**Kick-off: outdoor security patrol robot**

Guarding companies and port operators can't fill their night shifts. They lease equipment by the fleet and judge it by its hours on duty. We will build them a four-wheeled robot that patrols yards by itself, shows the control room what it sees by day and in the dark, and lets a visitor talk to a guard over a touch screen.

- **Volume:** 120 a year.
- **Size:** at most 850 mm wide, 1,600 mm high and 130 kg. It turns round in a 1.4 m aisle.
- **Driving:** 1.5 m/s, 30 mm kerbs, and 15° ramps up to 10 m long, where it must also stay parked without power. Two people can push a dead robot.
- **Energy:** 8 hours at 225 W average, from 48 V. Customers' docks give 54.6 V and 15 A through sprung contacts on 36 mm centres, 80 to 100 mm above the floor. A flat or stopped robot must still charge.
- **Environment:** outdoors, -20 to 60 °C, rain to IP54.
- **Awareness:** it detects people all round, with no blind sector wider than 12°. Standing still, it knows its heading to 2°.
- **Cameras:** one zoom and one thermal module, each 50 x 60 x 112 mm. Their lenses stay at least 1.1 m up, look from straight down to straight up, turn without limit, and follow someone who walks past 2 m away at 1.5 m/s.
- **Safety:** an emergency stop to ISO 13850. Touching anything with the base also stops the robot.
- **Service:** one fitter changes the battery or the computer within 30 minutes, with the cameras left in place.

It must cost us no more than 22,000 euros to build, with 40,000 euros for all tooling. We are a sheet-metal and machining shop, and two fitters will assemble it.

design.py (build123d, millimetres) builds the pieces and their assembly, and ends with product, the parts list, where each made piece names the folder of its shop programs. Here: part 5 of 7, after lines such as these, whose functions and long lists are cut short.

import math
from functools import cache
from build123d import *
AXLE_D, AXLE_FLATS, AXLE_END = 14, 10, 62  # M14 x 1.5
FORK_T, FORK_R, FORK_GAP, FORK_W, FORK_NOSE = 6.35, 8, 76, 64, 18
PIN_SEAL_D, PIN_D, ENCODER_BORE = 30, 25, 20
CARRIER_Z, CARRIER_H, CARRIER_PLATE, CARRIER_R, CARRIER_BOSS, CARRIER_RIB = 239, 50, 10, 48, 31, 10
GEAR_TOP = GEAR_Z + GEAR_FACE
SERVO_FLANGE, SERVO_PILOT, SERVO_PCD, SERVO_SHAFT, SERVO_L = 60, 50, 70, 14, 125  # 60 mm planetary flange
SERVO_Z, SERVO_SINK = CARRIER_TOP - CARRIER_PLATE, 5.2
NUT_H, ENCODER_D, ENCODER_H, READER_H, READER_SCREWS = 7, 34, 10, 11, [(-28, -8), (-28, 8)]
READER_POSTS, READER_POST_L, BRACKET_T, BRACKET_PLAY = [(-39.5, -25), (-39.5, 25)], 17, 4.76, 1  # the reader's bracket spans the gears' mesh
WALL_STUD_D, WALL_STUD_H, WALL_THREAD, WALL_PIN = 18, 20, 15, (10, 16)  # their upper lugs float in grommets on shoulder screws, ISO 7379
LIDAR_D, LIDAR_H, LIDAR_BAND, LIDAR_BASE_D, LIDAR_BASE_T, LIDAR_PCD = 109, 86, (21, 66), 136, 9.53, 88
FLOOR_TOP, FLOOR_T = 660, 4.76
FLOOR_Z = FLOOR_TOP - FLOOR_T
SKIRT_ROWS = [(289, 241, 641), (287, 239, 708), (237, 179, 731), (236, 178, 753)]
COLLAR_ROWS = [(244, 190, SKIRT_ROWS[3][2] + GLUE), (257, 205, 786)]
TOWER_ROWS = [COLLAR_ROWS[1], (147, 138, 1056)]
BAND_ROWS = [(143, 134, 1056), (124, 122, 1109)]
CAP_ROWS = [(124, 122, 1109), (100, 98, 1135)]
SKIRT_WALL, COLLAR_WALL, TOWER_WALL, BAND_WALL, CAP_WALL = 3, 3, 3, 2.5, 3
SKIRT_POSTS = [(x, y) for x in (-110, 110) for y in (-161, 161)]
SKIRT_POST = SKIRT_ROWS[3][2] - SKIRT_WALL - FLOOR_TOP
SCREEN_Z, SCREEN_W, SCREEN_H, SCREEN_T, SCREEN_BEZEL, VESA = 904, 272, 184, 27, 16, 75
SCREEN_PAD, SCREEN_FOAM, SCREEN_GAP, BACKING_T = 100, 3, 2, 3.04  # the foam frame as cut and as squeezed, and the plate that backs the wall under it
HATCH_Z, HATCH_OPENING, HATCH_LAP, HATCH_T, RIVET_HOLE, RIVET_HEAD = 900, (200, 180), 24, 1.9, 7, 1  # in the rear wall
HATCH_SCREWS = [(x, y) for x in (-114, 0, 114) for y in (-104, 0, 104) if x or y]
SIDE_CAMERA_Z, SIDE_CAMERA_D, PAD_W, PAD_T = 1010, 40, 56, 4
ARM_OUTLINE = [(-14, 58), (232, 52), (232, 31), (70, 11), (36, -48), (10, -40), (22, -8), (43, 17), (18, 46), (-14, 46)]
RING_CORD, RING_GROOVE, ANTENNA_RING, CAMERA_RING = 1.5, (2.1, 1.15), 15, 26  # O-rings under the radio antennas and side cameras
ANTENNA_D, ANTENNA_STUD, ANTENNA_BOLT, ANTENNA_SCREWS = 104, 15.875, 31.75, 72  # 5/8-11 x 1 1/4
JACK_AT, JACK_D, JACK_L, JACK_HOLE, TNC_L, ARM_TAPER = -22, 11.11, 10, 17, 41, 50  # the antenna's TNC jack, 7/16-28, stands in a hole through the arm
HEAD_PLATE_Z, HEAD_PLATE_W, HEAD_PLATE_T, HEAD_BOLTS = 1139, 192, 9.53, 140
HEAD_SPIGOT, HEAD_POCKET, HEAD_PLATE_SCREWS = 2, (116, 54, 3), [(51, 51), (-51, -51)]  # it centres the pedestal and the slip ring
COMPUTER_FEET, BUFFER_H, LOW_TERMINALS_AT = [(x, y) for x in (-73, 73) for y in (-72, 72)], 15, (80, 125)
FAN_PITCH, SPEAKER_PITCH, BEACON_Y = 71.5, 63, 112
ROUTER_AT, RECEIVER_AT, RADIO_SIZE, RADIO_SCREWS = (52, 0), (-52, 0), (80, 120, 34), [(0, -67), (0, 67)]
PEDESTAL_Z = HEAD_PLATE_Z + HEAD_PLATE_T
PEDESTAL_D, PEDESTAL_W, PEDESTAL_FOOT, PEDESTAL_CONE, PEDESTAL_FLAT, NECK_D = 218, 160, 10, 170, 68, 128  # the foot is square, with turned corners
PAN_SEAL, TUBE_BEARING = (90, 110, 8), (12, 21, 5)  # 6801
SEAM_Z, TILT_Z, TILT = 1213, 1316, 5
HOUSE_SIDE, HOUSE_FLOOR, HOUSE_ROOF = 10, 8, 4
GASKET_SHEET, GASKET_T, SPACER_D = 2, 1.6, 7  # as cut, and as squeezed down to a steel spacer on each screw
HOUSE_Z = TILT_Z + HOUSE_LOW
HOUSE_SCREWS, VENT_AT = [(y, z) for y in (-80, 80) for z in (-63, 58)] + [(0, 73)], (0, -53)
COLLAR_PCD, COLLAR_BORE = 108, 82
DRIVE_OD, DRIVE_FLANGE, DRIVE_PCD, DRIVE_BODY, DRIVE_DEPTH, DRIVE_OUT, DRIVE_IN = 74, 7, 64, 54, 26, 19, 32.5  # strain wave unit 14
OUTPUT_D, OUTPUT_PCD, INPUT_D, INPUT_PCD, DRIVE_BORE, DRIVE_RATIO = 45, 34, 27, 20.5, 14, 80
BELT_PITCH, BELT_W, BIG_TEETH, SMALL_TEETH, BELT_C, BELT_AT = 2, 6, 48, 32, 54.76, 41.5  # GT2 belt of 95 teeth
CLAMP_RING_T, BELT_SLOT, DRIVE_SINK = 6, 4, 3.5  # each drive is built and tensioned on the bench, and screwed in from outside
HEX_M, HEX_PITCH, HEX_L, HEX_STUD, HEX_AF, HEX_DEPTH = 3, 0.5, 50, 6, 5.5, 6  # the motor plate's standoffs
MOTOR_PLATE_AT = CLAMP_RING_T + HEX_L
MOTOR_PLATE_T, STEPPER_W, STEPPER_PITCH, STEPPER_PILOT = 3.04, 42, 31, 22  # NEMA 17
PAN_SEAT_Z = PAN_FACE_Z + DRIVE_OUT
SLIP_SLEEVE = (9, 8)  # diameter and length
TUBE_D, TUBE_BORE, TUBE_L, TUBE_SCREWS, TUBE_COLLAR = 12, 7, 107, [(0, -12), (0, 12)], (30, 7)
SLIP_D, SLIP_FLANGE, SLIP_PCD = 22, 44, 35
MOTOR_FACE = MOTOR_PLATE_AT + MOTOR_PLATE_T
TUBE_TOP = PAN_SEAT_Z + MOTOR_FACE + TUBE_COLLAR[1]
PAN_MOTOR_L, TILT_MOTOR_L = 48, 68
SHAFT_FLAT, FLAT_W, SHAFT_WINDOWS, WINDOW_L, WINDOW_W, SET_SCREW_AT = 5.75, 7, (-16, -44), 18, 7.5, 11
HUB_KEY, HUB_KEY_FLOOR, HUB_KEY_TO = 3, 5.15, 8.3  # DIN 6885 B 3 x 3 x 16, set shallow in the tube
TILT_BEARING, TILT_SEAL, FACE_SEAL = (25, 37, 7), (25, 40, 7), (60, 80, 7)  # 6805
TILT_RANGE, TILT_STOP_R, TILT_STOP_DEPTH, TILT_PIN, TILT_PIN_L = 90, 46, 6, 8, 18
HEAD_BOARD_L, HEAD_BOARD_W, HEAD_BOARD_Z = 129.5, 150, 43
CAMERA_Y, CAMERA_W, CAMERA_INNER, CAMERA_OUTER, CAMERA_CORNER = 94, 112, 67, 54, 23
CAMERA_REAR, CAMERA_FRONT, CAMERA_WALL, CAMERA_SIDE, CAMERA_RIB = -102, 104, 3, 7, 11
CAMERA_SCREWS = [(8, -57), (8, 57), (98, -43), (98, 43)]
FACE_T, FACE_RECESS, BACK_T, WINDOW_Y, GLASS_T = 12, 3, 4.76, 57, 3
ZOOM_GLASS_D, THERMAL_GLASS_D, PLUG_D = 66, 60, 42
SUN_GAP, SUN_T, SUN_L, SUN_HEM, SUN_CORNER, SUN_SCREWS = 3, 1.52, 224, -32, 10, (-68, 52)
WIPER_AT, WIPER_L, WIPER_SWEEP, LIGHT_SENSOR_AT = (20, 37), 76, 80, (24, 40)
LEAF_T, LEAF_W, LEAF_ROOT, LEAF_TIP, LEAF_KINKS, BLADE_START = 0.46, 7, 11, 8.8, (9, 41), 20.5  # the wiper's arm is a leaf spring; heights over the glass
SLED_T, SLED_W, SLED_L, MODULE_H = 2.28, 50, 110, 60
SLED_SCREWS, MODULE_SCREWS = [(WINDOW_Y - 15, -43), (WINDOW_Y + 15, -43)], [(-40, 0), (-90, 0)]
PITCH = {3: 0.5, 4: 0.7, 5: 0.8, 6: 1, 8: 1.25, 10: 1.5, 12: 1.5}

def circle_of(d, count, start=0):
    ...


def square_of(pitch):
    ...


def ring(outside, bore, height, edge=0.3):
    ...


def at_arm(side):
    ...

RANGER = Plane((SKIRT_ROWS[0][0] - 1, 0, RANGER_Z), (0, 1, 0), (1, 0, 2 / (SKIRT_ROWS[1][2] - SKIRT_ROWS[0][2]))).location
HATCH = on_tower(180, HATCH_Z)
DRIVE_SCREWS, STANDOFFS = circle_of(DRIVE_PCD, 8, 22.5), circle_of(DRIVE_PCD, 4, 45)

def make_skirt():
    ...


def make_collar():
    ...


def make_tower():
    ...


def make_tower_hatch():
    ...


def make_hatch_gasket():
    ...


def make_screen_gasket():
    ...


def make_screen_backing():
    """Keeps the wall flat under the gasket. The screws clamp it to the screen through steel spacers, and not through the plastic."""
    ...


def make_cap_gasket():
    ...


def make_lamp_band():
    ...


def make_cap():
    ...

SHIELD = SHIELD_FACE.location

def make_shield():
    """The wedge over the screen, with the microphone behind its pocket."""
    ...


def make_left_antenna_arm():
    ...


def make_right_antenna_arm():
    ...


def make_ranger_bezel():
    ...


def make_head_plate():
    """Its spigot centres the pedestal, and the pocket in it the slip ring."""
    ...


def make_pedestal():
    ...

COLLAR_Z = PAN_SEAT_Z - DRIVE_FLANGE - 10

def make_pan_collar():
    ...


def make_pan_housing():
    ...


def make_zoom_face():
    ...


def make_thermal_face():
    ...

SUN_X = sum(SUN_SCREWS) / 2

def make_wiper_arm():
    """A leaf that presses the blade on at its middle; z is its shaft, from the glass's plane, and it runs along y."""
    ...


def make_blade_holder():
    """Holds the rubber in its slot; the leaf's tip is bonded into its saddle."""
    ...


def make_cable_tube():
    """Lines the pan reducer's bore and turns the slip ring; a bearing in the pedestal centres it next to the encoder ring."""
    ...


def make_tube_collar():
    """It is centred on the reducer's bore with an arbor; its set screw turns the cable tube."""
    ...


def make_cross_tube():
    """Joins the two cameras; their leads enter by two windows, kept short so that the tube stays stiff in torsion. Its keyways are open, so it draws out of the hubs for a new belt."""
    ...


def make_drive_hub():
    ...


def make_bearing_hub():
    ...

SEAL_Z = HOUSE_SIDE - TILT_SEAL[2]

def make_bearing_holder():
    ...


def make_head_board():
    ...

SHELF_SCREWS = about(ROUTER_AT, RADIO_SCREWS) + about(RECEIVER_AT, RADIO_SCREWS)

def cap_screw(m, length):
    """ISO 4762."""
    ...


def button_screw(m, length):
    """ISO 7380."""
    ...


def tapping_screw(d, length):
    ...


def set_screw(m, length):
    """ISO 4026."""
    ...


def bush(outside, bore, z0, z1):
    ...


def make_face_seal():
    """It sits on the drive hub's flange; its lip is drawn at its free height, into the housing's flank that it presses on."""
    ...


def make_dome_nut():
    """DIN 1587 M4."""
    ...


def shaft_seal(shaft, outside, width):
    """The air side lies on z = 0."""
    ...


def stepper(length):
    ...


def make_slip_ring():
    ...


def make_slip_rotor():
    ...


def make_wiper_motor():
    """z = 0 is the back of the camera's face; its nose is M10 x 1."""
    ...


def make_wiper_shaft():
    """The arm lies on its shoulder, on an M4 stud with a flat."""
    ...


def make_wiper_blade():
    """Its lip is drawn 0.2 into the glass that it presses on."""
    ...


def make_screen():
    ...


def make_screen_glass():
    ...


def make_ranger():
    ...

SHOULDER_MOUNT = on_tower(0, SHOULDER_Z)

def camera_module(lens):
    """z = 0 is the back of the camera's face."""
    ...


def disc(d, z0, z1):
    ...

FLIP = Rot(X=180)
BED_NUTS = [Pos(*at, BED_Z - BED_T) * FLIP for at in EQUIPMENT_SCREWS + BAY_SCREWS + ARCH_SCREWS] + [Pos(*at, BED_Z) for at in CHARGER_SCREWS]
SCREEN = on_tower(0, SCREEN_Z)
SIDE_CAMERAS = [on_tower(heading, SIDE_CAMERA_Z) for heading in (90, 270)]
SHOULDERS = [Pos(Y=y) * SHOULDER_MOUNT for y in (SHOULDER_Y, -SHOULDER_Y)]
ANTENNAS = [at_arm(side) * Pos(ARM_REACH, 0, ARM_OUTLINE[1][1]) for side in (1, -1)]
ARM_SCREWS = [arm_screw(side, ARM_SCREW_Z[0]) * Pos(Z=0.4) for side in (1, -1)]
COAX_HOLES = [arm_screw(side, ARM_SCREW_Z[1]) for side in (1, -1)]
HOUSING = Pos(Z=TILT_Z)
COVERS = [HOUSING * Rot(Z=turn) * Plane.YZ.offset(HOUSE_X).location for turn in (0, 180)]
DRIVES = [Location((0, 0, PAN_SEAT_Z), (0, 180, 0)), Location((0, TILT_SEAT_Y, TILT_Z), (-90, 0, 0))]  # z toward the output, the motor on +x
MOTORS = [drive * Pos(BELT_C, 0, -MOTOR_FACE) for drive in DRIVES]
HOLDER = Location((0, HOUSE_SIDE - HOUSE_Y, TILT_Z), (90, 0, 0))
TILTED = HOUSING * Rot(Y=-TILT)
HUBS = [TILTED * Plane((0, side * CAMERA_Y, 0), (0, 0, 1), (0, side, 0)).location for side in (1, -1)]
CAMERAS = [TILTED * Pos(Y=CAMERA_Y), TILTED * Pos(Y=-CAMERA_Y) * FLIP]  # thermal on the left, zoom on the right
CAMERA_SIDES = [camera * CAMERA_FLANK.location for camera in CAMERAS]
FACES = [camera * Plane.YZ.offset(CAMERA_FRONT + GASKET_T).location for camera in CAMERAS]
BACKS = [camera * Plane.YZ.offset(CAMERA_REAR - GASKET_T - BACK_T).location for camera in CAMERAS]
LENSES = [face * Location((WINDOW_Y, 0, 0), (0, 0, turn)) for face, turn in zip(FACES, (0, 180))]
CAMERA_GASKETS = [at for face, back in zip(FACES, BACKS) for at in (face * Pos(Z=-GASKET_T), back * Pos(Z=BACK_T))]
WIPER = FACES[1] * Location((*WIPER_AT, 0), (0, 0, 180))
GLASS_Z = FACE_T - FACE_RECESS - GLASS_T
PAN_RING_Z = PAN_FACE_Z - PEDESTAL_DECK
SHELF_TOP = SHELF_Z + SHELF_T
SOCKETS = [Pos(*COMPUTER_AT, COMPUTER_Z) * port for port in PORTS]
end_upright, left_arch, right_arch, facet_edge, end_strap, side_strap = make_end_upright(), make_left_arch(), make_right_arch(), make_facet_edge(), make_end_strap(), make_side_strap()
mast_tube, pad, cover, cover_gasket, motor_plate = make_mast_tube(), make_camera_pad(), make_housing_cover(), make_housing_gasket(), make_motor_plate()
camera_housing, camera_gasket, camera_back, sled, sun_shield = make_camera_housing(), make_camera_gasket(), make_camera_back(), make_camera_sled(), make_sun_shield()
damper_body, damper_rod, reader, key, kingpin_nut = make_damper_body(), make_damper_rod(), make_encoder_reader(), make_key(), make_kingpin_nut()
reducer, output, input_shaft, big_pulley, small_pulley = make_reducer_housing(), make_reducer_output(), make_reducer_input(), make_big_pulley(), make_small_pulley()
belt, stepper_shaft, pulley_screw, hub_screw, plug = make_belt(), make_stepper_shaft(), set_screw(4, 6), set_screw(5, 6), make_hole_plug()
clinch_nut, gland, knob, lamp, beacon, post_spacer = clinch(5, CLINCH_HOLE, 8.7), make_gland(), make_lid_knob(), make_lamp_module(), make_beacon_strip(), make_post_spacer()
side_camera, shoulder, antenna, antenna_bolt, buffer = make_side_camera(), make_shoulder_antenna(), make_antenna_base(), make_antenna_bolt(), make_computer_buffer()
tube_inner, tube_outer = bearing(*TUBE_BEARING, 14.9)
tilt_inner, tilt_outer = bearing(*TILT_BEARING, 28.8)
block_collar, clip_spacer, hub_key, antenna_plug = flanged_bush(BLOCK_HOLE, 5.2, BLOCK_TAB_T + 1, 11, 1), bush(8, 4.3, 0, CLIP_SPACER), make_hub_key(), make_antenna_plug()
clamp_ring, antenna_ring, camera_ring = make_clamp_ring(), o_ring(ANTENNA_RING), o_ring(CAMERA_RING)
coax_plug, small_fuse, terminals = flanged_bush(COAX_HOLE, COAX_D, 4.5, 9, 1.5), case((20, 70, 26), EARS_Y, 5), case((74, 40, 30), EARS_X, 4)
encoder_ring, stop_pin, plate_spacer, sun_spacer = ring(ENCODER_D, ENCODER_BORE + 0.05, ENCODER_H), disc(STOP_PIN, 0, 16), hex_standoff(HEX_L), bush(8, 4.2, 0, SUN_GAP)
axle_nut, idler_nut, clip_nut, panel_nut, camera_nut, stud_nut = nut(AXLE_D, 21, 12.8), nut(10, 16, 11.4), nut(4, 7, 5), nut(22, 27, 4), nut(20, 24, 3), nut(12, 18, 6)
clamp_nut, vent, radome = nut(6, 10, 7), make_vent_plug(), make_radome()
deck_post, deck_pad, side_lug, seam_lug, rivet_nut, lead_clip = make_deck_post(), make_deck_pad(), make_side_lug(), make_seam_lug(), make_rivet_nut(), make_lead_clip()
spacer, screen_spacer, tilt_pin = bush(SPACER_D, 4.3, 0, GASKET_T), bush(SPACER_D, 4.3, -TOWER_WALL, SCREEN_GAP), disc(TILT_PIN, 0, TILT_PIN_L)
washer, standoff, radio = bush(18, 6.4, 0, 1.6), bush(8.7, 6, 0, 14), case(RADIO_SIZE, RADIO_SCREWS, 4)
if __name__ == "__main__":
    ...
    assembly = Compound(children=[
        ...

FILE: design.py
        Pos(*ROUTER_AT, SHELF_TOP) * radio,  # Router-1
        Pos(*RECEIVER_AT, SHELF_TOP) * radio,  # Satellite receiver-1
        *[Pos(*at, SHELF_TOP + 3) * button_screw(4, 8) for at in SHELF_SCREWS],  # Shelf screw

        Pos(Z=SKIRT_ROWS[0][2]) * make_skirt(),  # Skirt-1
        Pos(Z=COLLAR_ROWS[1][2]) * FLIP * make_collar(),  # Collar-1
        *[Rot(Z=turn) * Pos(TOWER_ROWS[0][0], 0, TOWER_ROWS[0][2]) * end_strap for turn in (0, 180)],  # End strap
        *[Rot(Z=turn) * Pos(TOWER_ROWS[0][1], 0, TOWER_ROWS[0][2]) * side_strap for turn in (90, 270)],  # Side strap
        *[Pos(*at, FLOOR_TOP) * post_spacer for at in SKIRT_POSTS],  # Skirt spacer
        *[Pos(*at, COLLAR_ROWS[0][2] + COLLAR_WALL) * washer for at in SKIRT_POSTS],  # Collar washer
        *[Pos(*at, COLLAR_ROWS[0][2] + COLLAR_WALL + 1.6) * button_screw(6, 16) for at in SKIRT_POSTS],  # Collar screw
        *[Pos(*at, FLOOR_Z) * FLIP * button_screw(6, 16) for at in SKIRT_POSTS],  # Skirt screw
        RANGER * make_ranger_bezel(),  # Ranger bezel-1
        RANGER * make_ranger(),  # Ultrasonic ranger-1
        Pos(Z=TOWER_ROWS[0][2]) * make_tower(),  # Tower-1
        *[HATCH * Pos(*at) * rivet_nut for at in HATCH_SCREWS],  # Hatch rivet nut
        HATCH * make_hatch_gasket(),  # Hatch gasket-1
        HATCH * Pos(Z=RIVET_HEAD) * make_tower_hatch(),  # Tower hatch-1
        *[HATCH * Pos(*at, RIVET_HEAD + HATCH_T) * button_screw(5, 20) for at in HATCH_SCREWS],  # Hatch screw
        SCREEN * make_screen_gasket(),  # Screen gasket-1
        SCREEN * Pos(Z=-TOWER_WALL - BACKING_T) * make_screen_backing(),  # Screen backing-1
        *[SCREEN * Pos(*at) * screen_spacer for at in square_of(VESA)],  # Screen spacer
        SCREEN * Pos(Z=SCREEN_GAP) * make_screen(),  # Screen-1
        SCREEN * Pos(Z=SCREEN_GAP + SCREEN_T - 2) * make_screen_glass(),  # Screen glass-1
        *[SCREEN * Pos(*at, -TOWER_WALL - BACKING_T) * FLIP * cap_screw(4, 14) for at in square_of(VESA)],  # Screen screw
        *[at * pad for at in SIDE_CAMERAS],  # Camera pad
        *[at * Pos(Z=PAD_T) * side_camera for at in SIDE_CAMERAS],  # Side camera
        *[at * Pos(Z=PAD_T + RING_GROOVE[1] / 2) * camera_ring for at in SIDE_CAMERAS],  # Side camera O-ring
        *[at * Pos(Z=-TOWER_WALL) * FLIP * camera_nut for at in SIDE_CAMERAS],  # Side camera nut
        *[at * shoulder for at in SHOULDERS],  # Radio antenna
        *[at * Pos(Z=RING_GROOVE[1] / 2) * antenna_ring for at in SHOULDERS],  # Radio antenna O-ring
        *[at * Pos(Z=-TOWER_WALL) * FLIP * stud_nut for at in SHOULDERS],  # Radio antenna nut
        *[Pos(0, y, TOWER_ROWS[1][2]) * beacon for y in (BEACON_Y, -BEACON_Y)],  # Beacon strip
        Pos(Z=BAND_ROWS[0][2]) * make_lamp_band(),  # Lamp band-1
        Pos(Z=CAP_ROWS[0][2]) * make_cap(),  # Cap-1
        Pos(Z=CAP_ROWS[1][2]) * make_cap_gasket(),  # Cap gasket-1
        SHIELD * make_shield(),  # Shield-1
        SHOULDER_MOUNT * disc(10, 1, 6),  # Microphone-1
        at_arm(1) * make_left_antenna_arm(),  # Left antenna arm-1
        at_arm(-1) * make_right_antenna_arm(),  # Right antenna arm-1
        *[at * tapping_screw(4.2, 13) for at in ARM_SCREWS],  # Antenna arm screw
        *[at * Pos(Z=0.5) * coax_plug for at in COAX_HOLES],  # Antenna lead plug
        *[at * antenna for at in ANTENNAS],  # Satellite antenna
        *[at * radome for at in ANTENNAS],  # Satellite antenna radome
        *[at * Pos(X=JACK_AT) * antenna_plug for at in ANTENNAS],  # Antenna plug
        *[at * Pos(Z=ARM_OUTLINE[2][1] - ARM_OUTLINE[1][1]) * FLIP * antenna_bolt for at in ANTENNAS],  # Antenna bolt

        Pos(Z=HEAD_PLATE_Z) * make_head_plate(),  # Head plate-1
        *[Pos(*at, HEAD_PLATE_Z) * FLIP * cap_screw(4, 16) for at in HEAD_PLATE_SCREWS],  # Head plate screw
        Pos(Z=PEDESTAL_Z) * make_slip_ring(),  # Slip ring stator-1
        Pos(Z=PEDESTAL_Z) * make_slip_rotor(),  # Slip ring rotor-1
        Pos(Z=TUBE_TOP - TUBE_L) * bush(SLIP_SLEEVE[0] + 0.3, TUBE_BORE - 0.3, 0, SLIP_SLEEVE[1]),  # Slip ring sleeve-1
        *[Pos(*at, PEDESTAL_Z + 2.5) * cap_screw(3, 10) for at in circle_of(SLIP_PCD, 3)],  # Slip ring screw
        Pos(Z=PEDESTAL_Z) * make_pedestal(),  # Pedestal-1
        *[Pos(*at, PEDESTAL_Z + PEDESTAL_FOOT) * cap_screw(6, 30) for at in square_of(HEAD_BOLTS)],  # Pedestal screw, thread lock
        Pos(Z=SEAM_Z) * FLIP * shaft_seal(*PAN_SEAL),  # Pan seal-1
        *[Pos(*at, PAN_RING_Z + 3.5) * FLIP * cap_screw(3, 10) for at in circle_of(OUTPUT_PCD, 8)],  # Pan output screw, thread lock
        Pos(Z=COLLAR_Z) * make_pan_collar(),  # Pan collar-1
        *[Pos(*at, HOUSE_Z - 13) * FLIP * cap_screw(5, 20) for at in circle_of(COLLAR_PCD, 4, 45)],  # Pan collar screw, thread lock
        HOUSING * make_pan_housing(),  # Pan housing-1
        *[drive * reducer for drive in DRIVES],  # Reducer housing
        *[drive * Rot(Z=turn) * output for drive, turn in zip(DRIVES, (0, -TILT))],  # Reducer output
        *[drive * input_shaft for drive in DRIVES],  # Reducer input
        *[drive * Pos(Z=-CLAMP_RING_T) * clamp_ring for drive in DRIVES],  # Clamp ring
        *[drive * Pos(*at, DRIVE_FLANGE + HOUSE_SIDE - DRIVE_SINK) * cap_screw(3, 20) for drive in DRIVES for at in DRIVE_SCREWS],  # Reducer screw, thread lock
        *[drive * big_pulley for drive in DRIVES],  # Reducer pulley
        *[drive * Pos(*at, -BELT_AT - 4.5) * FLIP * cap_screw(3, 18) for drive in DRIVES for at in circle_of(INPUT_PCD, 3)],  # Reducer pulley screw, thread lock
        *[drive * Pos(*at, -CLAMP_RING_T) * FLIP * plate_spacer for drive in DRIVES for at in STANDOFFS],  # Motor plate spacer
        *[drive * Pos(Z=-MOTOR_FACE) * motor_plate for drive in DRIVES],  # Motor plate
        *[drive * Pos(*at, -MOTOR_FACE) * FLIP * cap_screw(3, 8) for drive in DRIVES for at in STANDOFFS],  # Motor plate screw, thread lock
        MOTORS[0] * stepper(PAN_MOTOR_L),  # Pan motor-1

        MOTORS[0] * stepper_shaft,  # Pan motor shaft-1
        MOTORS[1] * stepper(TILT_MOTOR_L),  # Tilt motor-1
        MOTORS[1] * stepper_shaft,  # Tilt motor shaft-1
        *[motor * Pos(*at, MOTOR_PLATE_T) * cap_screw(3, 6) for motor in MOTORS for at in square_of(STEPPER_PITCH)],  # Motor screw
        *[drive * Pos(X=BELT_C) * small_pulley for drive in DRIVES],  # Motor pulley
        *[drive * Pos(BELT_C + 8, 0, -BELT_AT - 8) * Rot(Y=90) * pulley_screw for drive in DRIVES],  # Pulley set screw, thread lock
        *[drive * belt for drive in DRIVES],  # Timing belt
        Pos(Z=TUBE_TOP) * make_cable_tube(),  # Cable tube-1
        Pos(Z=PAN_SEAT_Z + MOTOR_FACE) * make_tube_collar(),  # Tube collar-1
        Pos(TUBE_D / 2 + 8, 0, TUBE_TOP - TUBE_COLLAR[1] / 2) * Rot(Y=90) * set_screw(4, 8),  # Tube set screw, thread lock-1
        Pos(Z=PAN_RING_Z) * tube_outer,  # Tube bearing outer ring-1
        Pos(Z=PAN_RING_Z) * tube_inner,  # Tube bearing inner ring-1
        *[Pos(*at, PAN_SEAT_Z + MOTOR_PLATE_AT) * FLIP * cap_screw(3, 8) for at in TUBE_SCREWS],  # Cable tube screw
        Pos(Z=PAN_RING_Z - READER_H) * ring(ENCODER_D, TUBE_D + 0.05, ENCODER_H),  # Pan encoder ring-1
        Pos(Z=PAN_RING_Z) * reader,  # Pan encoder reader-1
        HOLDER * Pos(Z=-DRIVE_FLANGE - READER_H) * encoder_ring,  # Tilt encoder ring-1
        HOLDER * Pos(Z=-DRIVE_FLANGE) * reader,  # Tilt encoder reader-1
        *[seat * Pos(*at, -READER_H) * FLIP * cap_screw(3, 16) for seat in (Pos(Z=PAN_RING_Z), HOLDER * Pos(Z=-DRIVE_FLANGE)) for at in READER_SCREWS],  # Head reader screw
        HOLDER * make_bearing_holder(),  # Bearing holder-1
        *[HOLDER * Pos(*at, HOUSE_SIDE - DRIVE_SINK) * cap_screw(3, 12) for at in STANDOFFS],  # Holder screw, thread lock
        HOLDER * Pos(Z=SEAL_Z - TILT_BEARING[2]) * tilt_outer,  # Tilt bearing outer ring-1
        HOLDER * Pos(Z=SEAL_Z - TILT_BEARING[2]) * tilt_inner,  # Tilt bearing inner ring-1
        HOLDER * Pos(Z=HOUSE_SIDE) * FLIP * shaft_seal(*TILT_SEAL),  # Tilt seal-1
        HUBS[0] * make_drive_hub(),  # Drive hub-1
        HUBS[0] * make_face_seal(),  # Face seal-1
        HUBS[1] * make_bearing_hub(),  # Bearing hub-1
        HUBS[0] * Pos(Z=-CAMERA_Y) * make_cross_tube(),  # Cross tube-1
        *[hub * Pos(X=-HUB_KEY_FLOOR - HUB_KEY / 2) * hub_key for hub in HUBS],  # Hub key
        *[hub * Pos(SHAFT_FLAT + 6, 0, SET_SCREW_AT) * Rot(Y=90) * hub_screw for hub in HUBS],  # Hub set screw, thread lock
        HOUSING * Pos(Z=HEAD_BOARD_Z) * make_head_board(),  # Head board-1
        *[at * cover_gasket for at in COVERS],  # Housing gasket
        *[at * Pos(*hole) * spacer for at in COVERS for hole in HOUSE_SCREWS],  # Cover spacer
        *[at * Pos(Z=GASKET_T) * cover for at in COVERS],  # Housing cover
        *[at * Pos(*hole, GASKET_T + 5) * cap_screw(4, 16) for at in COVERS for hole in HOUSE_SCREWS],  # Housing cover screw
        *[at * Pos(*VENT_AT, GASKET_T + 18) * vent for at in COVERS],  # Vent plug

        *[at * camera_housing for at in CAMERAS],  # Camera housing
        *[at * Pos(-TILT_STOP_R, 0, CAMERA_SIDE - TILT_PIN_L) * tilt_pin for at in CAMERA_SIDES],  # Tilt stop pin
        *[CAMERA_SIDES[0] * Pos(*at, CAMERA_SIDE) * cap_screw(3, 16) for at in circle_of(OUTPUT_PCD, 8)],  # Drive hub screw, thread lock
        *[CAMERA_SIDES[1] * Pos(*at, CAMERA_SIDE) * cap_screw(3, 12) for at in circle_of(OUTPUT_PCD, 8)],  # Bearing hub screw, thread lock
        *[at * Pos(Z=CAMERA_W) * plug for at in CAMERA_SIDES],  # Hole plug
        *[at * camera_gasket for at in CAMERA_GASKETS],  # Camera gasket
        *[at * Pos(*hole) * spacer for at in CAMERA_GASKETS for hole in CAMERA_SCREWS],  # Camera spacer
        *[at * camera_back for at in BACKS],  # Camera back
        *[at * Pos(*hole) * FLIP * button_screw(4, 16) for at in BACKS for hole in CAMERA_SCREWS],  # Camera back screw
        FACES[0] * make_thermal_face(),  # Thermal face-1
        FACES[1] * make_zoom_face(),  # Zoom face-1
        *[at * Pos(*hole, FACE_T - 4.5) * cap_screw(4, 20) for at in FACES for hole in CAMERA_SCREWS],  # Camera face screw
        LENSES[0] * disc(THERMAL_GLASS_D, GLASS_Z, GLASS_Z + GLASS_T),  # Thermal window-1
        LENSES[1] * disc(ZOOM_GLASS_D, GLASS_Z, GLASS_Z + GLASS_T),  # Zoom window-1
        FACES[0] * Pos(*LIGHT_SENSOR_AT) * disc(4.9, 0, FACE_T - FACE_RECESS),  # Light sensor-1
        *[at * sled for at in LENSES],  # Camera sled
        *[at * Pos(y - WINDOW_Y, z, -SLED_T) * FLIP * cap_screw(3, 6) for at in LENSES for y, z in SLED_SCREWS],  # Sled screw, thread lock
        LENSES[0] * camera_module(40),  # Thermal camera-1
        LENSES[1] * camera_module(46),  # Zoom camera-1
        *[at * Location((x, -MODULE_H / 2 - SLED_T, z), (90, 0, 0)) * cap_screw(3, 6) for at in LENSES for z, x in MODULE_SCREWS],  # Module screw, thread lock
        WIPER * make_wiper_motor(),  # Wiper motor-1
        WIPER * make_wiper_shaft(),  # Wiper motor shaft-1
        WIPER * Pos(Z=FACE_T - FACE_RECESS) * make_wiper_arm(),  # Wiper arm-1
        WIPER * Pos(Z=FACE_T - FACE_RECESS + LEAF_ROOT + LEAF_T) * make_dome_nut(),  # Wiper nut, thread lock-1
        WIPER * Pos(Z=FACE_T - FACE_RECESS) * make_blade_holder(),  # Blade holder-1
        WIPER * Pos(Z=FACE_T - FACE_RECESS) * make_wiper_blade(),  # Wiper blade-1
        *[TILTED * Pos(SUN_X, side * CAMERA_Y) * Rot(Z=90 - 90 * side) * sun_shield for side in (1, -1)],  # Sun shield
        *[at * Pos(x, 0, CAMERA_W) * sun_spacer for at in CAMERA_SIDES for x in SUN_SCREWS],  # Sun shield spacer
        *[at * Pos(x, 0, CAMERA_W + SUN_GAP + SUN_T) * button_screw(4, 10) for at in CAMERA_SIDES for x in SUN_SCREWS],  # Sun shield screw
    ])

    # ============================================================ the product
    ABOVE, BELOW, AHEAD, BEHIND, LEFT, RIGHT = [0, 0, 1], [0, 0, -1], [1, 0, 0], [-1, 0, 0], [0, 1, 0], [0, -1, 0]

    def copies(piece, last, first=1):
        return [f"{piece}-{n}" for n in range(first, last + 1)]

    def of(k, *pieces):
        """The copies that belong to corner, strut, drive or camera k; (piece, n) where each has n of them."""
        pairs = [piece if isinstance(piece, tuple) else (piece, 1) for piece in pieces]
        return [copy for piece, n in pairs for copy in copies(piece, n * (k + 1), n * k + 1)]

    def made(material, finish, *pieces):
        return {piece: {"folder": piece.lower().replace(" ", "_"), "material": material, "finish": finish} for piece in pieces}

    def bought(name, material, finish, grams, threads=(), **more):
        return {"bought": name, "material": material, "finish": finish, "grams": grams, **({"threads": list(threads)} if threads else {}), **more}

    def threads(d, z0, z1, at=((0, 0),), male=False, pitch=None):
        return [{"male": male, "d": d, "pitch": pitch or PITCH[d], "from": [x, y, z0], "to": [x, y, z1]} for x, y in at]

    def point(place, x=0, y=0, z=0):
        return [round(v, 3) for v in (place * Pos(x, y, z)).position]

    def way(place, x=0, y=0, z=1):
        return [round(v, 5) for v in (place * Pos(x, y, z)).position - place.position]

    def put(names, comes_from=None, travel=40):
        return {"put": [names] if isinstance(names, str) else names, **({"from": comes_from, "travel": travel} if comes_from else {})}

    def each(piece, places, side=1, travel=40):
        """One step a copy, along the z of its place."""
        return [put(f"{piece}-{n + 1}", way(place, z=side), travel) for n, place in enumerate(places)]

    def group(name, steps, comes_from=None, travel=40, path=None):
        return [{"group": name, "steps": steps}, {"put": [f"@{name}"], "path": path} if path else put(f"@{name}", comes_from, travel)]

    def lowered(names, drop, side, straight=ABOVE):
        """It comes in from the side, and then goes straight home."""
        return {"put": names, "path": [[drop * v for v in straight], [250 * v for v in side]]}

    def joined(how, first, second):
        return [[a, b, how] for a, b in zip(first, second * len(first) if len(second) == 1 else second, strict=True)]

    WHEELS, HEAD_AXES = ["front left", "front right", "rear left", "rear right"], ["pan", "tilt"]
    WHITE, BLACK = "white paint", "black paint"
    HUB_MOTOR = "hub motor 8 inch, brushless 48 V 350 W, 7 N m, with encoder, 12 N m spring brake with hand-release lever, drag-chain lead with keyed plug, and solid tyre"
    SERVO = "steering servo 48 V 100 W with encoder, CAN drive and planetary gearbox 30 to 1, 60 mm flange, 9 N m, sealed to IP65"
    REDUCER = "strain wave reducer, hollow unit 14, 80 to 1, 7.8 N m, bore 14"
    PAN_MOTOR, TILT_MOTOR = "NEMA 17 stepper motor 24 V 2.5 A, 1.8 mH, 0.5 N m", "NEMA 17 stepper motor 24 V 2.5 A, 1.8 mH, 0.5 N m, with 0.4 N m spring brake"
    ENCODER, SMALL_ENCODER = "magnetic encoder ring and reader 34, bore 20, absolute 14 bit", "magnetic encoder ring and reader 34, bore 12, absolute 14 bit"
    DAMPER, STOP_BUTTON = "hydraulic damper 18 x 110, 60 stroke, M6 ends", "sealed emergency stop button 22 mm, twist release, 2 NC"
    LIDAR, MONITOR = "lidar 16 lines, 360 degrees, 12 V 9 W, Ethernet", "outdoor touch screen 11.6 inch, 12 V 14 W, VESA 75"
    SLIP_RING, WIPER_MOTOR = "capsule slip ring 22 mm, 4 x 5 A, 6 signal ways and two Ethernet links", "wiper gear motor 24 V 3 W, 0.3 N m, with park sensor and potentiometer"
    SMALL_PULLEY, ANTENNA = "timing pulley GT2, 32 teeth, 6 mm belt, bore 5", "satellite survey antenna 104 mm, 5/8-11 socket, TNC jack beside it"
    FILTER = "fan filter 120 mm, IP54: gasketed frame, G3 mat and snap-off grille"
    # Thread lock also seals the head's through threads. The head's metal flanges (collar, reducers, holder, hubs) get a film of flange sealant, which isn't drawn
    SCREWS = {
        "ISO7380 M10x16": ["Bridge screw, thread lock"], "ISO7380 M10x30": ["Foot screw, thread lock"], "ISO7380 M8x16": ["Lower post screw, thread lock", "Upper post screw, thread lock"], "ISO7380 M6x12": ["Damper screw, thread lock", "Deck screw"],
        "ISO7380 M6x16": ["Collar screw", "Skirt screw"], "ISO7380 M5x10": ["Block screw", "Equipment screw, thread lock", "Stand screw, thread lock"], "ISO7380 M5x12": ["Shell screw, thread lock"], "ISO7380 M4x45": ["Gear cover screw"], "ISO7380 M4x16": ["Camera back screw"],
        "ISO7380 M5x8": ["Bay screw", "Charging contact screw", "Arch foot screw"], "ISO7380 M5x20": ["Hatch screw"], "ISO7380 M4x10": ["Sun shield screw", "Tray screw, thread lock", "Arch clip screw"], "ISO7380 M3x6": ["Speaker screw"],
        "ISO7380 M4x8": ["Driver screw, thread lock", "Computer screw", "Floor unit screw", "Shelf screw", "Filter screw"], "ISO7380 M4x6": ["Lead clip screw"], "ISO7380 M4x12": ["Crown clip screw, thread lock"], "ISO7380 M3x16": ["Reader screw"],
        "ISO4762 M8x20": ["Strut screw, thread lock"], "ROD M6x210": ["Clamp rod"], "ISO7040 M6": ["Clamp nut", "Rod nut"], "ISO4762 M6x30": ["Pedestal screw, thread lock"], "ISO4762 M6x14": ["Fork screw, thread lock"], "ISO4762 M6x12": ["Pinion screw, thread lock"],
        "ISO4762 M5x20": ["Pan collar screw, thread lock"], "ISO4762 M5x14": ["Servo screw, thread lock"], "ISO4762 M4x30": ["Fan screw"], "ISO4762 M4x20": ["Camera face screw"],
        "ISO4762 M5x16": ["Lidar base screw"], "ISO4762 M4x16": ["Lidar screw", "Housing cover screw", "Head plate screw"], "ISO4762 M4x14": ["Screen screw", "Rib clip screw, thread lock"],
        "ISO4762 M3x8": ["Motor plate screw, thread lock", "Cable tube screw"], "ISO4762 M3x20": ["Reducer screw, thread lock"], "ISO4762 M3x18": ["Reducer pulley screw, thread lock"], "ISO4762 M3x16": ["Head reader screw", "Drive hub screw, thread lock"],
        "ISO4762 M3x12": ["Bearing hub screw, thread lock", "Holder screw, thread lock"], "ISO4762 M3x10": ["Pan output screw, thread lock", "Slip ring screw", "Bracket screw, thread lock"],
        "ISO4762 M3x6": ["Motor screw", "Sled screw, thread lock", "Module screw, thread lock"], "ISO4026 M5x6": ["Hub set screw, thread lock"], "ISO4026 M4x6": ["Pulley set screw, thread lock"],
        "TAPPING 2.9x9.5": ["Board screw"], "TAPPING 3.5x16": ["Box screw"], "TAPPING 4.2x13": ["Antenna arm screw", "Box ear screw"], "TAPPING 4.2x9.5": ["Arch side screw"],
        "ISO4026 M4x8": ["Tube set screw, thread lock"], "DIN1587 M4": ["Wiper nut, thread lock"],
        "ISO10511 M4": ["Arch clip nut"], "ISO7040 M10": ["Idler nut"], "ISO4032 M14x1.5": ["Axle nut, thread lock"], "ISO4035 M12x1.5": ["Radio antenna nut"], "ISO2338 6x16": ["Steering stop pin"],
        "ISO2338 8x18": ["Tilt stop pin"], "CLINCH M5": ["Clinch nut", "Bed clinch nut", "Bridge clinch nut", "Lug clinch nut", "Stand clinch nut"], "CLINCH M4": ["Tray clinch nut"], "STANDOFF M6x14": ["Lid standoff"],
    }
    BEARINGS = {"Idler": 6001, "Tilt": 6805, "Tube": 6801}

    pieces = {
        **made("mild steel S235", BLACK, "Bed plate", "Keel rail", "Upright", "End upright", "Side rail", "End rail", "Frame stud", "Wall stud", "Deck post", "Battery tray", "Spring bridge", "Fork cheek"),
        **made("stainless steel 304", "stainless steel", "Spring seat"),
        **made("steel C45", "zinc steel", "Kingpin", "Idler pin"),
        **made("steel C45", "blackened steel", "Steering gear", "Idler gear", "Pinion"),
        **made("hardened shaft steel", "chrome", "Guide post"),  # hollow shafting that is sold hard-chromed
        **made("spring steel", "blackened steel", "Suspension spring"),
        **made("alloy steel 42CrMo4", "blackened steel", "Cross tube"),
        **made("aluminium 6061-T6", "aluminium", "Carrier", "Guide sleeve", "Reader bracket", "Screen backing", "Equipment plate", "Box lid", "Motor plate", "Clamp ring", "Cable tube", "Tube collar", "Bearing holder", "Drive hub"),
        **made("aluminium 6061-T6", "grey anodised aluminium", "Bearing hub"),
        **made("aluminium 6061-T6", BLACK, "Strut leg", "Strut foot", "Strut web", "Lidar base", "Floor plate", "Computer tray", "Mast tube", "Shelf", "Mast plate"),
        **made("aluminium 6061-T6", WHITE, "Head plate", "Pedestal", "Pan collar", "Thermal face", "Zoom face", "Camera back"),
        **made("aluminium 6063-T6", WHITE, "Pan housing", "Camera housing"),
        **made("aluminium A356", WHITE, "Housing cover"),
        **made("aluminium 5052-H32", WHITE, "Base wall", "Front deck", "Rear deck", "Side lug", "Seam lug", "Bed lug", "Tower hatch", "Sun shield"),
        **made("aluminium 5052-H32", "aluminium", "Camera sled", "Battery clamp", "Lidar stand", "Left arch", "Right arch"),
        **made("ASA", "white plastic", "Left deck lid", "Right deck lid", "Front gutter", "Rear gutter", "End strap", "Side strap", "Skirt", "Collar",
               "Tower", "Cap", "Shield", "Left antenna arm", "Right antenna arm", "Ranger bezel", "Camera pad", "Foot cap", "Foot boss"),
        **made("ASA", "black plastic", "Gear cover", "Conduit clip", "Deck pad"),
        **made("ASA", BLACK, "Safety box"),
        **made("ASA", "#19a7d3 plastic", "Strut trim"),
        **made("PA12", "dark grey plastic", "Blade holder"),
        "Wiper arm": made("stainless spring steel 301", "blackened steel", "Wiper arm")["Wiper arm"] | {"flexible": True},
        **made("PC", "#10182e plastic", "Lamp band"),
        **made("PC", "#c3cdea plastic", "Left lens", "Right lens"),
        **made("rubber EPDM", "black rubber", "Corner block", "Box gasket", "Housing gasket", "Camera gasket"),
        **made("foam", "white foam", "Cap gasket", "Hatch gasket", "Screen gasket", "Tray gasket"),  # closed-cell EPDM, self-adhesive
        **made("FR4", "green", "Safety board", "Head board"),
        **{piece: {"bought": size, "finish": "stainless steel"} for size, names in SCREWS.items() for piece in names},
        **{f"{where} bearing {part} ring": {"bought": f"BEARING {size}"} for where, size in BEARINGS.items() for part in ("inner", "outer")},
        "Cable gland": {"bought": "GLAND M12", "finish": "black plastic"},
        **{f"Kingpin bearing {part} ring": bought("taper roller bearing 32005, 25 x 47 x 15", "bearing steel 100Cr6", "ground steel", grams) for part, grams in (("inner", 74), ("outer", 36))},
        **{f"{end} guide bush": bought("self-aligning linear ball bush 15.875 x 28.575 x 38.1, sealed, corrosion-resistant, 2000 N", "stainless steel 420", "bright steel", 45) for end in ("Upper", "Lower")},
        **{f"{end} scraper": bought("rod wiper seal 15.875 x 28.575 x 6.35, steel case, polyurethane lip", "TPU", "black rubber", 7) for end in ("Upper", "Lower")},
        "Rebound stop": bought("rubber buffer ring 32 x 15.5 x 12", "rubber", "black rubber", 8),
        "Bump stop": bought("polyurethane buffer ring 24 x 15.5 x 53, 90 Shore A, 150 N/mm", "TPU", "black rubber", 16),
        "Kingpin plug": bought("rubber sealing plug 15 x 12", "rubber EPDM", "black rubber", 2),
        "Reader standoff, thread lock": bought("male-female hexagon standoff M3 x 17 + 6, 5.5 across flats, stainless", "stainless steel 303", "stainless steel", 3.5, threads(3, -0.75, -6, male=True) + threads(3, READER_POST_L, READER_POST_L - HEX_DEPTH)),
        "Lug grommet": bought("rubber grommet, hole 20, bore 10, panel 3", "rubber EPDM", "black rubber", 2.5),
        "Wall screw, thread lock": bought("shoulder screw ISO 7379 10 x 16, M8", "stainless steel 304", "stainless steel", 25, threads(8, -WALL_PIN[1], -WALL_PIN[1] - 13, male=True)),
        "Shell washer": bought("thick large washer M5, 20 x 5.3 x 3", "stainless steel 304", "stainless steel", 6.9),
        "Wall seal": bought("self-adhesive hollow sponge strip 6 x 10, soft EPDM", "foam", "white foam", 12),
        "Floor rim seal": bought("clip-on edge seal for 5 mm plate, with a 6 mm sponge bulb, EPDM", "foam", "black foam", 70),
        "Filter frame": bought(FILTER, "abs", "black plastic", 26),
        "Filter mat": bought(FILTER, "polyester felt", "grey felt", 2),
        "Filter grille": bought(FILTER, "abs", "black plastic", 10),
        "Computer plug": bought("keyed latching plug, moulded on its lead, 30 long", "TPE", "black plastic", 6),
        "Hub key": bought("parallel key DIN6885 B 3 x 3 x 16, steel C45", "steel C45", "bright steel", 1.1),
        "Reader lead grommet": bought("rubber grommet, hole 6, bore 2.5, panel 2.5", "rubber EPDM", "black rubber", 0.3),
        "Antenna lead plug": bought("rubber sealing bush, hole 6, for a 2.8 mm lead", "rubber EPDM", "black rubber", 0.2),
        "Radio antenna O-ring": {"bought": "ORING 15x1.5"},
        "Side camera O-ring": {"bought": "ORING 26x1.5"},
        "Block collar": bought("flanged spacer sleeve 7 x 5.2 x 4, flange 11 x 1", "stainless steel 304", "stainless steel", 1),
        "Deck coaming": bought("self-adhesive foam strip 6 x 8, closed-cell EPDM", "foam", "black foam", 13),
        "Face seal": bought("axial shaft seal 60 x 80 x 7, stainless case, nbr lip", "rubber", "black rubber", 18),
        "Damper body": bought(DAMPER, "steel", BLACK, 130, threads(6, 0, 12)),
        "Damper rod": bought(DAMPER, "steel", "chrome", 30, threads(6, 0, CARRIER_PLATE - 1, male=True)),
        "Idler circlip": bought("shaft circlip DIN 471 12 x 1, groove 11.5 x 1.1", "spring steel", "blackened spring steel", 0.5, flexible=True),
        "Kingpin seal": bought("rotary shaft seal 30 x 47 x 7, type AS, nbr", "rubber", "black rubber", 16),
        "Pan seal": bought("rotary shaft seal 90 x 110 x 8, type AS, nbr", "rubber", "black rubber", 50),
        "Tilt seal": bought("rotary shaft seal 25 x 40 x 7, type AS, nbr", "rubber", "black rubber", 12),
        "Kingpin key": bought("parallel key DIN6885 A 6 x 6 x 12, steel C45", "steel C45", "bright steel", 3),
        "Kingpin nut, thread lock": bought("shaft nut KM 5, M25 x 1.5", "steel", "zinc steel", 25, threads(PIN_D, 0, NUT_H, pitch=1.5)),
        **{piece: bought("large washer DIN 9021 M6", "steel", "zinc steel", 2.8) for piece in ("Pinion washer", "Collar washer")},
        **{f"{where} spacer": bought("spacer ring 7 x 4.3 x 1.6", "stainless steel 304", "stainless steel", 0.3) for where in ("Box", "Tray", "Cover", "Camera")},
        "Screen spacer": bought("spacer sleeve 7 x 4.3 x 5", "stainless steel 304", "stainless steel", 0.9),
        "Hatch rivet nut": bought("blind rivet nut M5, flat head, sheet 3-5.5, steel", "zinc steel", "zinc steel", 2.21, threads(5, -9, -14.5)),
        **{f"{where} clip": bought("latching P-clip for 6 mm cable, M4, opens with its screw in", "pa6", "black plastic", 0.5) for where in ("Lead", "Crown", "Rib", "Arch")},
        **{f"{where} clip spacer": bought("spacer sleeve 8 x 4.3 x 6", "stainless steel 304", "stainless steel", 1.7) for where in ("Crown", "Rib")},
        "Lid seal": bought("self-adhesive foam strip 5 x 9, closed-cell EPDM", "foam", "black foam", 2),
        "Slip ring sleeve": bought("silicone sleeve 6.7 x 9.3 x 8", "silicone", "black rubber", 0.3),
        "Lidar grommet": bought("rubber grommet, hole 24, bore 16, panel 3", "rubber EPDM", "black rubber", 3),
        **{f"{where} encoder {part}": bought(SMALL_ENCODER if where == "Pan" else ENCODER, material, finish, grams)
           for where in ("Steering", "Pan", "Tilt") for part, material, finish, grams in (("ring", "stainless steel 430", "bright steel", 40), ("reader", "pa6", "black plastic", 10))},
        "Steering servo": bought(SERVO, "aluminium", BLACK, 1600, threads(5, 0, -12, circle_of(SERVO_PCD, 4, 45))),
        "Steering servo shaft": bought(SERVO, "alloy steel", "bright steel", 50, threads(6, GEAR_TOP - SERVO_Z - 0.5, GEAR_TOP - SERVO_Z - 14.5)),
        "Hub motor axle": bought(HUB_MOTOR, "alloy steel", "blackened steel", 1600, [t for side in (1, -1) for t in threads(AXLE_D, side * FORK_GAP / 2, side * AXLE_END, male=True, pitch=1.5)]),
        "Hub motor rotor": bought(HUB_MOTOR, "aluminium", BLACK, 1100),
        "Tyre": bought(HUB_MOTOR, "rubber", "black rubber", 800),
        "Battery": bought("lithium battery pack 48 V 45 Ah with protection board and thermistor, sealed to IP67 with booted poles", "aluminium case", "dark grey paint", 12000),  # 13 x 9 cells 21700
        "Wheel driver": bought("two-channel hub motor driver 48 V, 2 x 15 A, 30 A peak in the phases, 20 A from the battery, CAN, brake outputs, potted to IP67", "aluminium", "black anodised aluminium", 450),
        "Converter": bought("DC converter 48 V to 24 V 15 A, sealed", "aluminium", "aluminium", 300),
        "Contactor": bought("DC contactor 100 A with mirror contact, coil 24 V 4 W, sealed, with booted studs", "pa6", "black plastic", 200),
        "Precharge relay": bought("precharge relay 58 V 10 A with 6.8 ohm 50 W resistor, bus voltage sensing, 1 s time-out and contactor output, coil 24 V 1 W, potted to IP67", "aluminium", "black anodised aluminium", 110),
        "Main fuse": bought("fuse 60 A 58 V in a holder sealed to IP67", "pa6", "red plastic", 80),
        "Key switch fuse": bought("fuse 10 A 58 V in a holder sealed to IP67", "pa6", "red plastic", 40),
        "Charge fuse": bought("fuse 20 A 58 V in a holder sealed to IP67", "pa6", "red plastic", 40),
        "Bus block": bought("two-pole fused distribution block 58 V, 2 x 30 A and 4 x 5 A, sealed to IP67", "pa6", "grey plastic", 120),
        "Charging contacts": bought("charging contact pair 58 V 15 A with blocking diode", "pa6", "black plastic", 110),
        "Lidar": bought(LIDAR, "aluminium", "dark grey paint", 800, threads(4, 0, 9, circle_of(LIDAR_PCD, 3))),
        "Lidar window": bought(LIDAR, "pc", "#0c2148 plastic", 60),
        "Side safety edge": bought("safety edge 16 x 11, 680 long, self-adhesive, leads at both ends", "rubber EPDM", "black rubber", 90),
        "End safety edge": bought("safety edge 16 x 11, 430 long, self-adhesive, leads at both ends", "rubber EPDM", "black rubber", 58),
        "Facet safety edge": bought("safety edge 16 x 11, 157 long, self-adhesive, leads at both ends", "rubber EPDM", "black rubber", 22),
        "Ribbon switch": bought("ribbon switch 14 x 4, 95 long, self-adhesive, sealed, leads at both ends", "TPE", "black rubber", 7),
        "Corner lamp": bought("LED marker lamp module 24 V 1 W, self-adhesive flange", "pc", "white plastic", 12),
        "Emergency stop body": bought(STOP_BUTTON, "pa6", "black plastic", 14, threads(22, -13, 0, male=True, pitch=1.5)),
        "Emergency stop head": bought(STOP_BUTTON, "pa6", "red plastic", 14),
        "Emergency stop contacts": bought(STOP_BUTTON, "pa6", "grey plastic", 28),
        "Main switch": bought("key switch 22 mm, 58 V 16 A, sealed", "zinc", "black plastic", 45, threads(22, -16, 0, male=True, pitch=1.5)),
        "Panel nut": bought("hex lock nut M22x1.5, 27 across flats, 4 high", "brass", "nickel", 8, threads(22, 0, 4, pitch=1.5)),
        "Lid knob": bought("low star knob 34, M6x14 stud", "pa6, glass-filled", "black plastic", 14, threads(6, 0, -14, male=True)),
        "Conduit": bought("corrugated conduit hose 25 mm with two snap-in fittings", "pa6", "black plastic", 90),
        "Computer buffer": bought("rubber buffer mount 15 x 15 M4, stud 10 mm and tapped hole", "rubber", "black rubber", 7, threads(4, 0, -10, male=True) + threads(4, BUFFER_H, BUFFER_H - 6)),
        "Computer": bought("fanless computer 24 V 45 W with inertial unit, CAN, RS-485 and audio amplifier", "aluminium", "black anodised aluminium", 1500),
        "Fan": bought("axial fan 80 x 80 x 25, 24 V 2 W, 64 m3/h", "pbt, glass-filled", "black plastic", 74),
        "Loudspeaker": bought("weatherproof loudspeaker 78 mm, 8 ohm, 10 W", "zinc steel", "zinc steel", 178),
        "Step-down converter": bought("DC converter 24 V to 12 V 10 A", "aluminium", "aluminium", 150),
        "Fused terminals": bought("fused distribution block, 6 ways, 24 V 20 A, covered", "pa6", "grey plastic", 110),
        "Low-voltage terminals": bought("fused distribution block, 8 ways, 12 V 10 A, covered", "pa6", "grey plastic", 110),
        "Router": bought("5G and Wi-Fi router with Ethernet switch, 12 V 10 W", "steel case", "dark grey paint", 400),
        "Satellite receiver": bought("two-antenna satellite receiver 12 V 4 W", "aluminium", "blue paint", 300),
        "Skirt spacer": bought("hexagon standoff M6 x 90, two tapped ends", "aluminium", "aluminium", 19, threads(6, 0, 14) + threads(6, SKIRT_POST, SKIRT_POST - 14)),
        "Ultrasonic ranger": bought("ultrasonic ranger 12 V 0.3 W, sealed, self-adhesive", "abs", "black plastic", 20),
        "Screen": bought(MONITOR, "aluminium", BLACK, 1100, threads(4, 0, 9, square_of(VESA))),
        "Screen glass": bought(MONITOR, "glass", "#16202e plastic", 90),
        "Side camera": bought("flush camera 12 V 1 W, M20 body", "aluminium", BLACK, 35, threads(20, 0, -18, male=True, pitch=1.5)),
        "Side camera nut": bought("hex lock nut M20x1.5, 24 across flats, 3 high", "brass", "nickel", 5, threads(20, 0, 3, pitch=1.5)),
        "Radio antenna": bought("panel antenna for 5G and Wi-Fi on a ball mount, M12 stud", "abs", "black plastic", 110, threads(12, 0, -14, male=True)),
        "Beacon strip": bought("LED beacon strip 12 V 4 W, red and blue, with flasher and control input, self-adhesive", "pc", "white plastic", 30),
        "Microphone": bought("electret microphone 10 mm, sealed", "aluminium", "aluminium", 1),
        "Satellite antenna": bought(ANTENNA, "aluminium", "aluminium", 130, threads(ANTENNA_STUD, 0, 14, pitch=2.309) + threads(JACK_D, 0, -JACK_L, [(JACK_AT, 0)], male=True, pitch=0.907)),
        "Satellite antenna radome": bought(ANTENNA, "asa", "white plastic", 70),
        **{piece: bought("membrane vent plug 4.5 mm", "pa6", "grey plastic", 0.3) for piece in ("Vent plug", "Box vent plug")},
        "Antenna bolt": bought("hexagon bolt 5/8-11 x 1 1/4", "stainless steel 304", "stainless steel", 80, threads(ANTENNA_STUD, 0, -ANTENNA_BOLT, male=True, pitch=2.309)),
        "Antenna plug": bought("TNC crimp plug for 2.8 mm coaxial cable, sealed, with boot", "brass", "black plastic", 14, threads(JACK_D, -3, -JACK_L, pitch=0.907)),
        "Slip ring stator": bought(SLIP_RING, "pc", "black plastic", 30),
        "Slip ring rotor": bought(SLIP_RING, "pc", "black plastic", 5),
        "Reducer housing": bought(REDUCER, "alloy steel", "grey steel", 483),
        "Reducer output": bought(REDUCER, "bearing steel", "bright steel", 142, threads(3, DRIVE_OUT, DRIVE_OUT - 6, circle_of(OUTPUT_PCD, 8))),
        "Reducer input": bought(REDUCER, "alloy steel", "bright steel", 74, threads(3, -DRIVE_IN, 6 - DRIVE_IN, circle_of(INPUT_PCD, 6))),
        "Reducer pulley": bought("timing pulley GT2, 48 teeth, 6 mm belt, bore 14, flange mounting", "aluminium 6061", "aluminium", 22),
        "Motor pulley": bought(SMALL_PULLEY, "aluminium 6061", "aluminium", 9, [{"male": False, "d": 4, "pitch": 0.7, "from": [8, 0, -BELT_AT - 8], "to": [2.5, 0, -BELT_AT - 8]}]),
        "Timing belt": bought("timing belt GT2, 6 wide, endless, 190 long, 95 teeth", "rubber", "black rubber", 1.5, flexible=True),
        "Motor plate spacer": bought("male-female hexagon standoff M3 x 50 + 6, 5.5 across flats, brass", "brass", "nickel", 11.1, threads(3, -0.75, -6, male=True) + threads(3, HEX_L, HEX_L - HEX_DEPTH)),
        "Sun shield spacer": bought("nylon spacer 8 x 4.2 x 3", "pa6", "white plastic", 0.2),
        "Pan motor": bought(PAN_MOTOR, "laminated steel", BLACK, 360, threads(3, 0, -4.5, square_of(STEPPER_PITCH))),
        "Pan motor shaft": bought(PAN_MOTOR, "stainless steel 303", "ground steel", 4),
        "Tilt motor": bought(TILT_MOTOR, "laminated steel", BLACK, 480, threads(3, 0, -4.5, square_of(STEPPER_PITCH))),
        "Tilt motor shaft": bought(TILT_MOTOR, "stainless steel 303", "ground steel", 4),
        "Hole plug": bought("sealing hole plug 42 mm", "TPE", "white plastic", 4),
        "Thermal window": bought("germanium window 60 x 3, hard carbon coated", "germanium", "#1b1d22 plastic", 45),
        "Zoom window": bought("glass window 66 x 3, coated", "glass", "#101a2a plastic", 26),
        "Light sensor": bought("daylight sensor 5 mm", "pc", "grey plastic", 0.5),
        **{f"{kind} camera": bought(name, "aluminium", BLACK, grams, [{"male": False, "d": 3, "pitch": 0.5, "from": [x, -MODULE_H / 2, z], "to": [x, 6 - MODULE_H / 2, z]} for z, x in MODULE_SCREWS])
           for kind, name, grams in (("Thermal", "thermal camera module 640 x 512, 25 mm lens, 12 V 4 W, Ethernet", 380), ("Zoom", "zoom camera module 30 x, 12 V 6 W, Ethernet", 420))},
        "Wiper motor": bought(WIPER_MOTOR, "steel", "zinc steel", 55, threads(10, 0, FACE_T - FACE_RECESS, male=True, pitch=1)),
        "Wiper motor shaft": bought(WIPER_MOTOR, "stainless steel 303", "stainless steel", 6, threads(4, FACE_T - FACE_RECESS + LEAF_ROOT, FACE_T - FACE_RECESS + LEAF_ROOT + 4.5, male=True)),
        "Wiper blade": bought("wiper blade rubber, 53 long", "rubber", "black rubber", 1),
    }

    DECKS = ["Front deck-1"] * 2 + ["Rear deck-1"] * 2  # at the four corners
    SIDE_RAILS = [f"Side rail-{n}" for n in (1, 1, 2, 2)]
    bodies = {"frame": ["Bed plate-1"]}
    joins = [
        *joined("weld", copies("Keel rail", 2) + copies("Upright", 4), ["Bed plate-1"]), *joined("weld", copies("Keel rail", 2), ["Battery tray-1"]),  # MIG
        *joined("weld", copies("End upright", 4), copies("Keel rail", 2) * 2), *joined("weld", copies("Upright", 4), copies("Side rail", 2) * 2),
        *joined("weld", copies("End upright", 4), [f"End rail-{n}" for n in (1, 1, 2, 2)]), *joined("weld", copies("Side rail", 2) * 2, [f"End rail-{n}" for n in (1, 1, 2, 2)]),
        *joined("weld", copies("Frame stud", 8), [f"End rail-{n}" for n in (1, 1, 2, 2)] + copies("Side rail", 2) * 2),
        *joined("weld", copies("Wall stud", 6) + copies("Deck post", 4), [*SIDE_RAILS, "End rail-2", "End rail-1", *SIDE_RAILS]), *joined("glue", copies("Deck pad", 4), [f"End rail-{n}" for n in (1, 1, 2, 2)]),
        *joined("weld", copies("Side lug", 4) + copies("Seam lug", 2), [f"Base wall-{n}" for n in (1, 1, 2, 2, 1, 2)]), [*DECKS[1:3], "weld"],  # TIG; the deck's seams are ground flush
        *joined("weld", copies("Bed lug", 8), ["Base wall-1"] * 4 + ["Base wall-2"] * 4), *joined("press", copies("Lug clinch nut", 8), copies("Bed lug", 8)),
        *joined("press", copies("Bed clinch nut", len(BED_NUTS)), ["Bed plate-1"]), *joined("press", copies("Bridge clinch nut", 4), [f"Spring bridge-{n}" for n in (2, 2, 1, 1)]),
        *joined("press", copies("Stand clinch nut", 4), ["Lidar stand-1"]), *joined("press", copies("Tray clinch nut", 8), ["Computer tray-1"]), *joined("press", copies("Computer plug", len(SOCKETS)), ["Computer-1"]),
        *joined("press", copies("Lug grommet", 6), copies("Side lug", 4) + copies("Seam lug", 2)), *joined("glue", copies("Wall seal", 2) * 2, DECKS),
        ["Tray gasket-1", "Computer tray-1", "glue"], ["Screen backing-1", "Tower-1", "glue"],  # the gasket's own tape; an elastic adhesive, as plate and wall grow unlike
        *joined("crimp", copies("Hatch rivet nut", 8), ["Tower-1"]),  # drawn without the collar that setting folds behind the wall
        *joined("weld", copies("Mast tube", 4) * 3, ["Floor plate-1"] * 4 + ["Shelf-1"] * 4 + ["Mast plate-1"] * 4),
        *joined("press", copies("Clinch nut", 8), [f"Base wall-{n}" for n in (1, 1, 2, 2, 1, 1, 2, 2)]), *joined("press", copies("Lid standoff", 4), DECKS),
        *joined("glue", copies("Side safety edge", 2) + copies("End safety edge", 2) + copies("Facet safety edge", 2), copies("Base wall", 2) * 3),  # each stays on its wall half
        *joined("glue", copies("Ribbon switch", 4) + copies("Corner block", 4), copies("Base wall", 2) * 4),
        *joined("glue", ["Front gutter-1", "Rear gutter-1"], ["Right deck lid-1"]), *joined("glue", DECKS[1:3], ["Deck coaming-1"]),
        *joined("glue", ["Skirt-1", *copies("End strap", 2), *copies("Side strap", 2)], ["Collar-1"]), *joined("glue", copies("End strap", 2) + copies("Side strap", 2), ["Tower-1"]),  # the beads seal both seams
        *joined("press", copies("Antenna lead plug", 2), ["Tower-1"]), ["Box vent plug-1", "Box lid-1", "glue"],
        *joined("glue", copies("Left lens", 2) + copies("Right lens", 2), [f"Base wall-{n}" for n in (1, 2, 2, 1)]),  # on clear foam tape 0.5 thick, which isn't drawn
        *joined("glue", copies("Corner lamp", 4), [f"Base wall-{n}" for n in (1, 2, 1, 2)]),
        *joined("glue", copies("Foot boss", 4), DECKS), *joined("snap", copies("Conduit clip", 4), [f"Conduit-{n}" for n in (1, 1, 2, 2)]),
        *joined("glue", copies("Conduit clip", 4), [f"Strut web-{n}" for n in (3, 3, 4, 4)]),
        *joined("glue", ["Collar-1", "Lamp band-1", "Shield-1", "Left antenna arm-1", "Right antenna arm-1", *copies("Beacon strip", 2)], ["Tower-1"]),  # two-part acrylic; the strips' own tape
        *joined("glue", ["Left antenna arm-1", "Right antenna arm-1"], ["Lamp band-1"]), *joined("glue", copies("Camera pad", 2), ["Tower-1"]),
        *joined("glue", ["Cap gasket-1", "Hatch gasket-1", "Lid seal-1"], ["Cap-1", "Tower-1", "Lidar base-1"]),
        *joined("glue", ["Cap-1", "Microphone-1", "Ranger bezel-1", "Ultrasonic ranger-1"], ["Lamp band-1", "Shield-1", "Skirt-1", "Skirt-1"]),
        *joined("glue", ["Thermal window-1", "Light sensor-1", "Zoom window-1"], ["Thermal face-1", "Thermal face-1", "Zoom face-1"]),  # silicone
        *joined("press", ["Slip ring rotor-1", "Cable tube-1"], ["Slip ring sleeve-1"]),  # the sleeve turns the rotor, and gives where the two are out of line
        *joined("press", ["Pan seal-1", "Tube bearing outer ring-1", "Tilt bearing inner ring-1", "Tilt seal-1", "Face seal-1"],
                ["Pedestal-1", "Pedestal-1", "Bearing hub-1", "Bearing holder-1", "Drive hub-1"]),  # the seals are drawn at their bores' sizes, without their oversize
        *joined("glue", ["Pan encoder ring-1", "Tilt encoder ring-1"], ["Cable tube-1", "Bearing hub-1"]),  # retaining compound
        *joined("glue", copies("Hub key", 2), ["Drive hub-1", "Bearing hub-1"]),  # each key stays in its hub and carries the torque; the set screw opposite takes up the play and holds the tube
        *joined("glue", ["Wiper blade-1", "Wiper arm-1", *copies("Vent plug", 2)], ["Blade holder-1", "Blade holder-1", *copies("Housing cover", 2)]),
        *joined("press", copies("Tilt stop pin", 2) + copies("Hole plug", 2), copies("Camera housing", 2) * 2),
    ]
    joints, couples, stops, springs, drives, corner_steps, wheel_steps, strut_steps = [], [], [], [], [], [], [], []
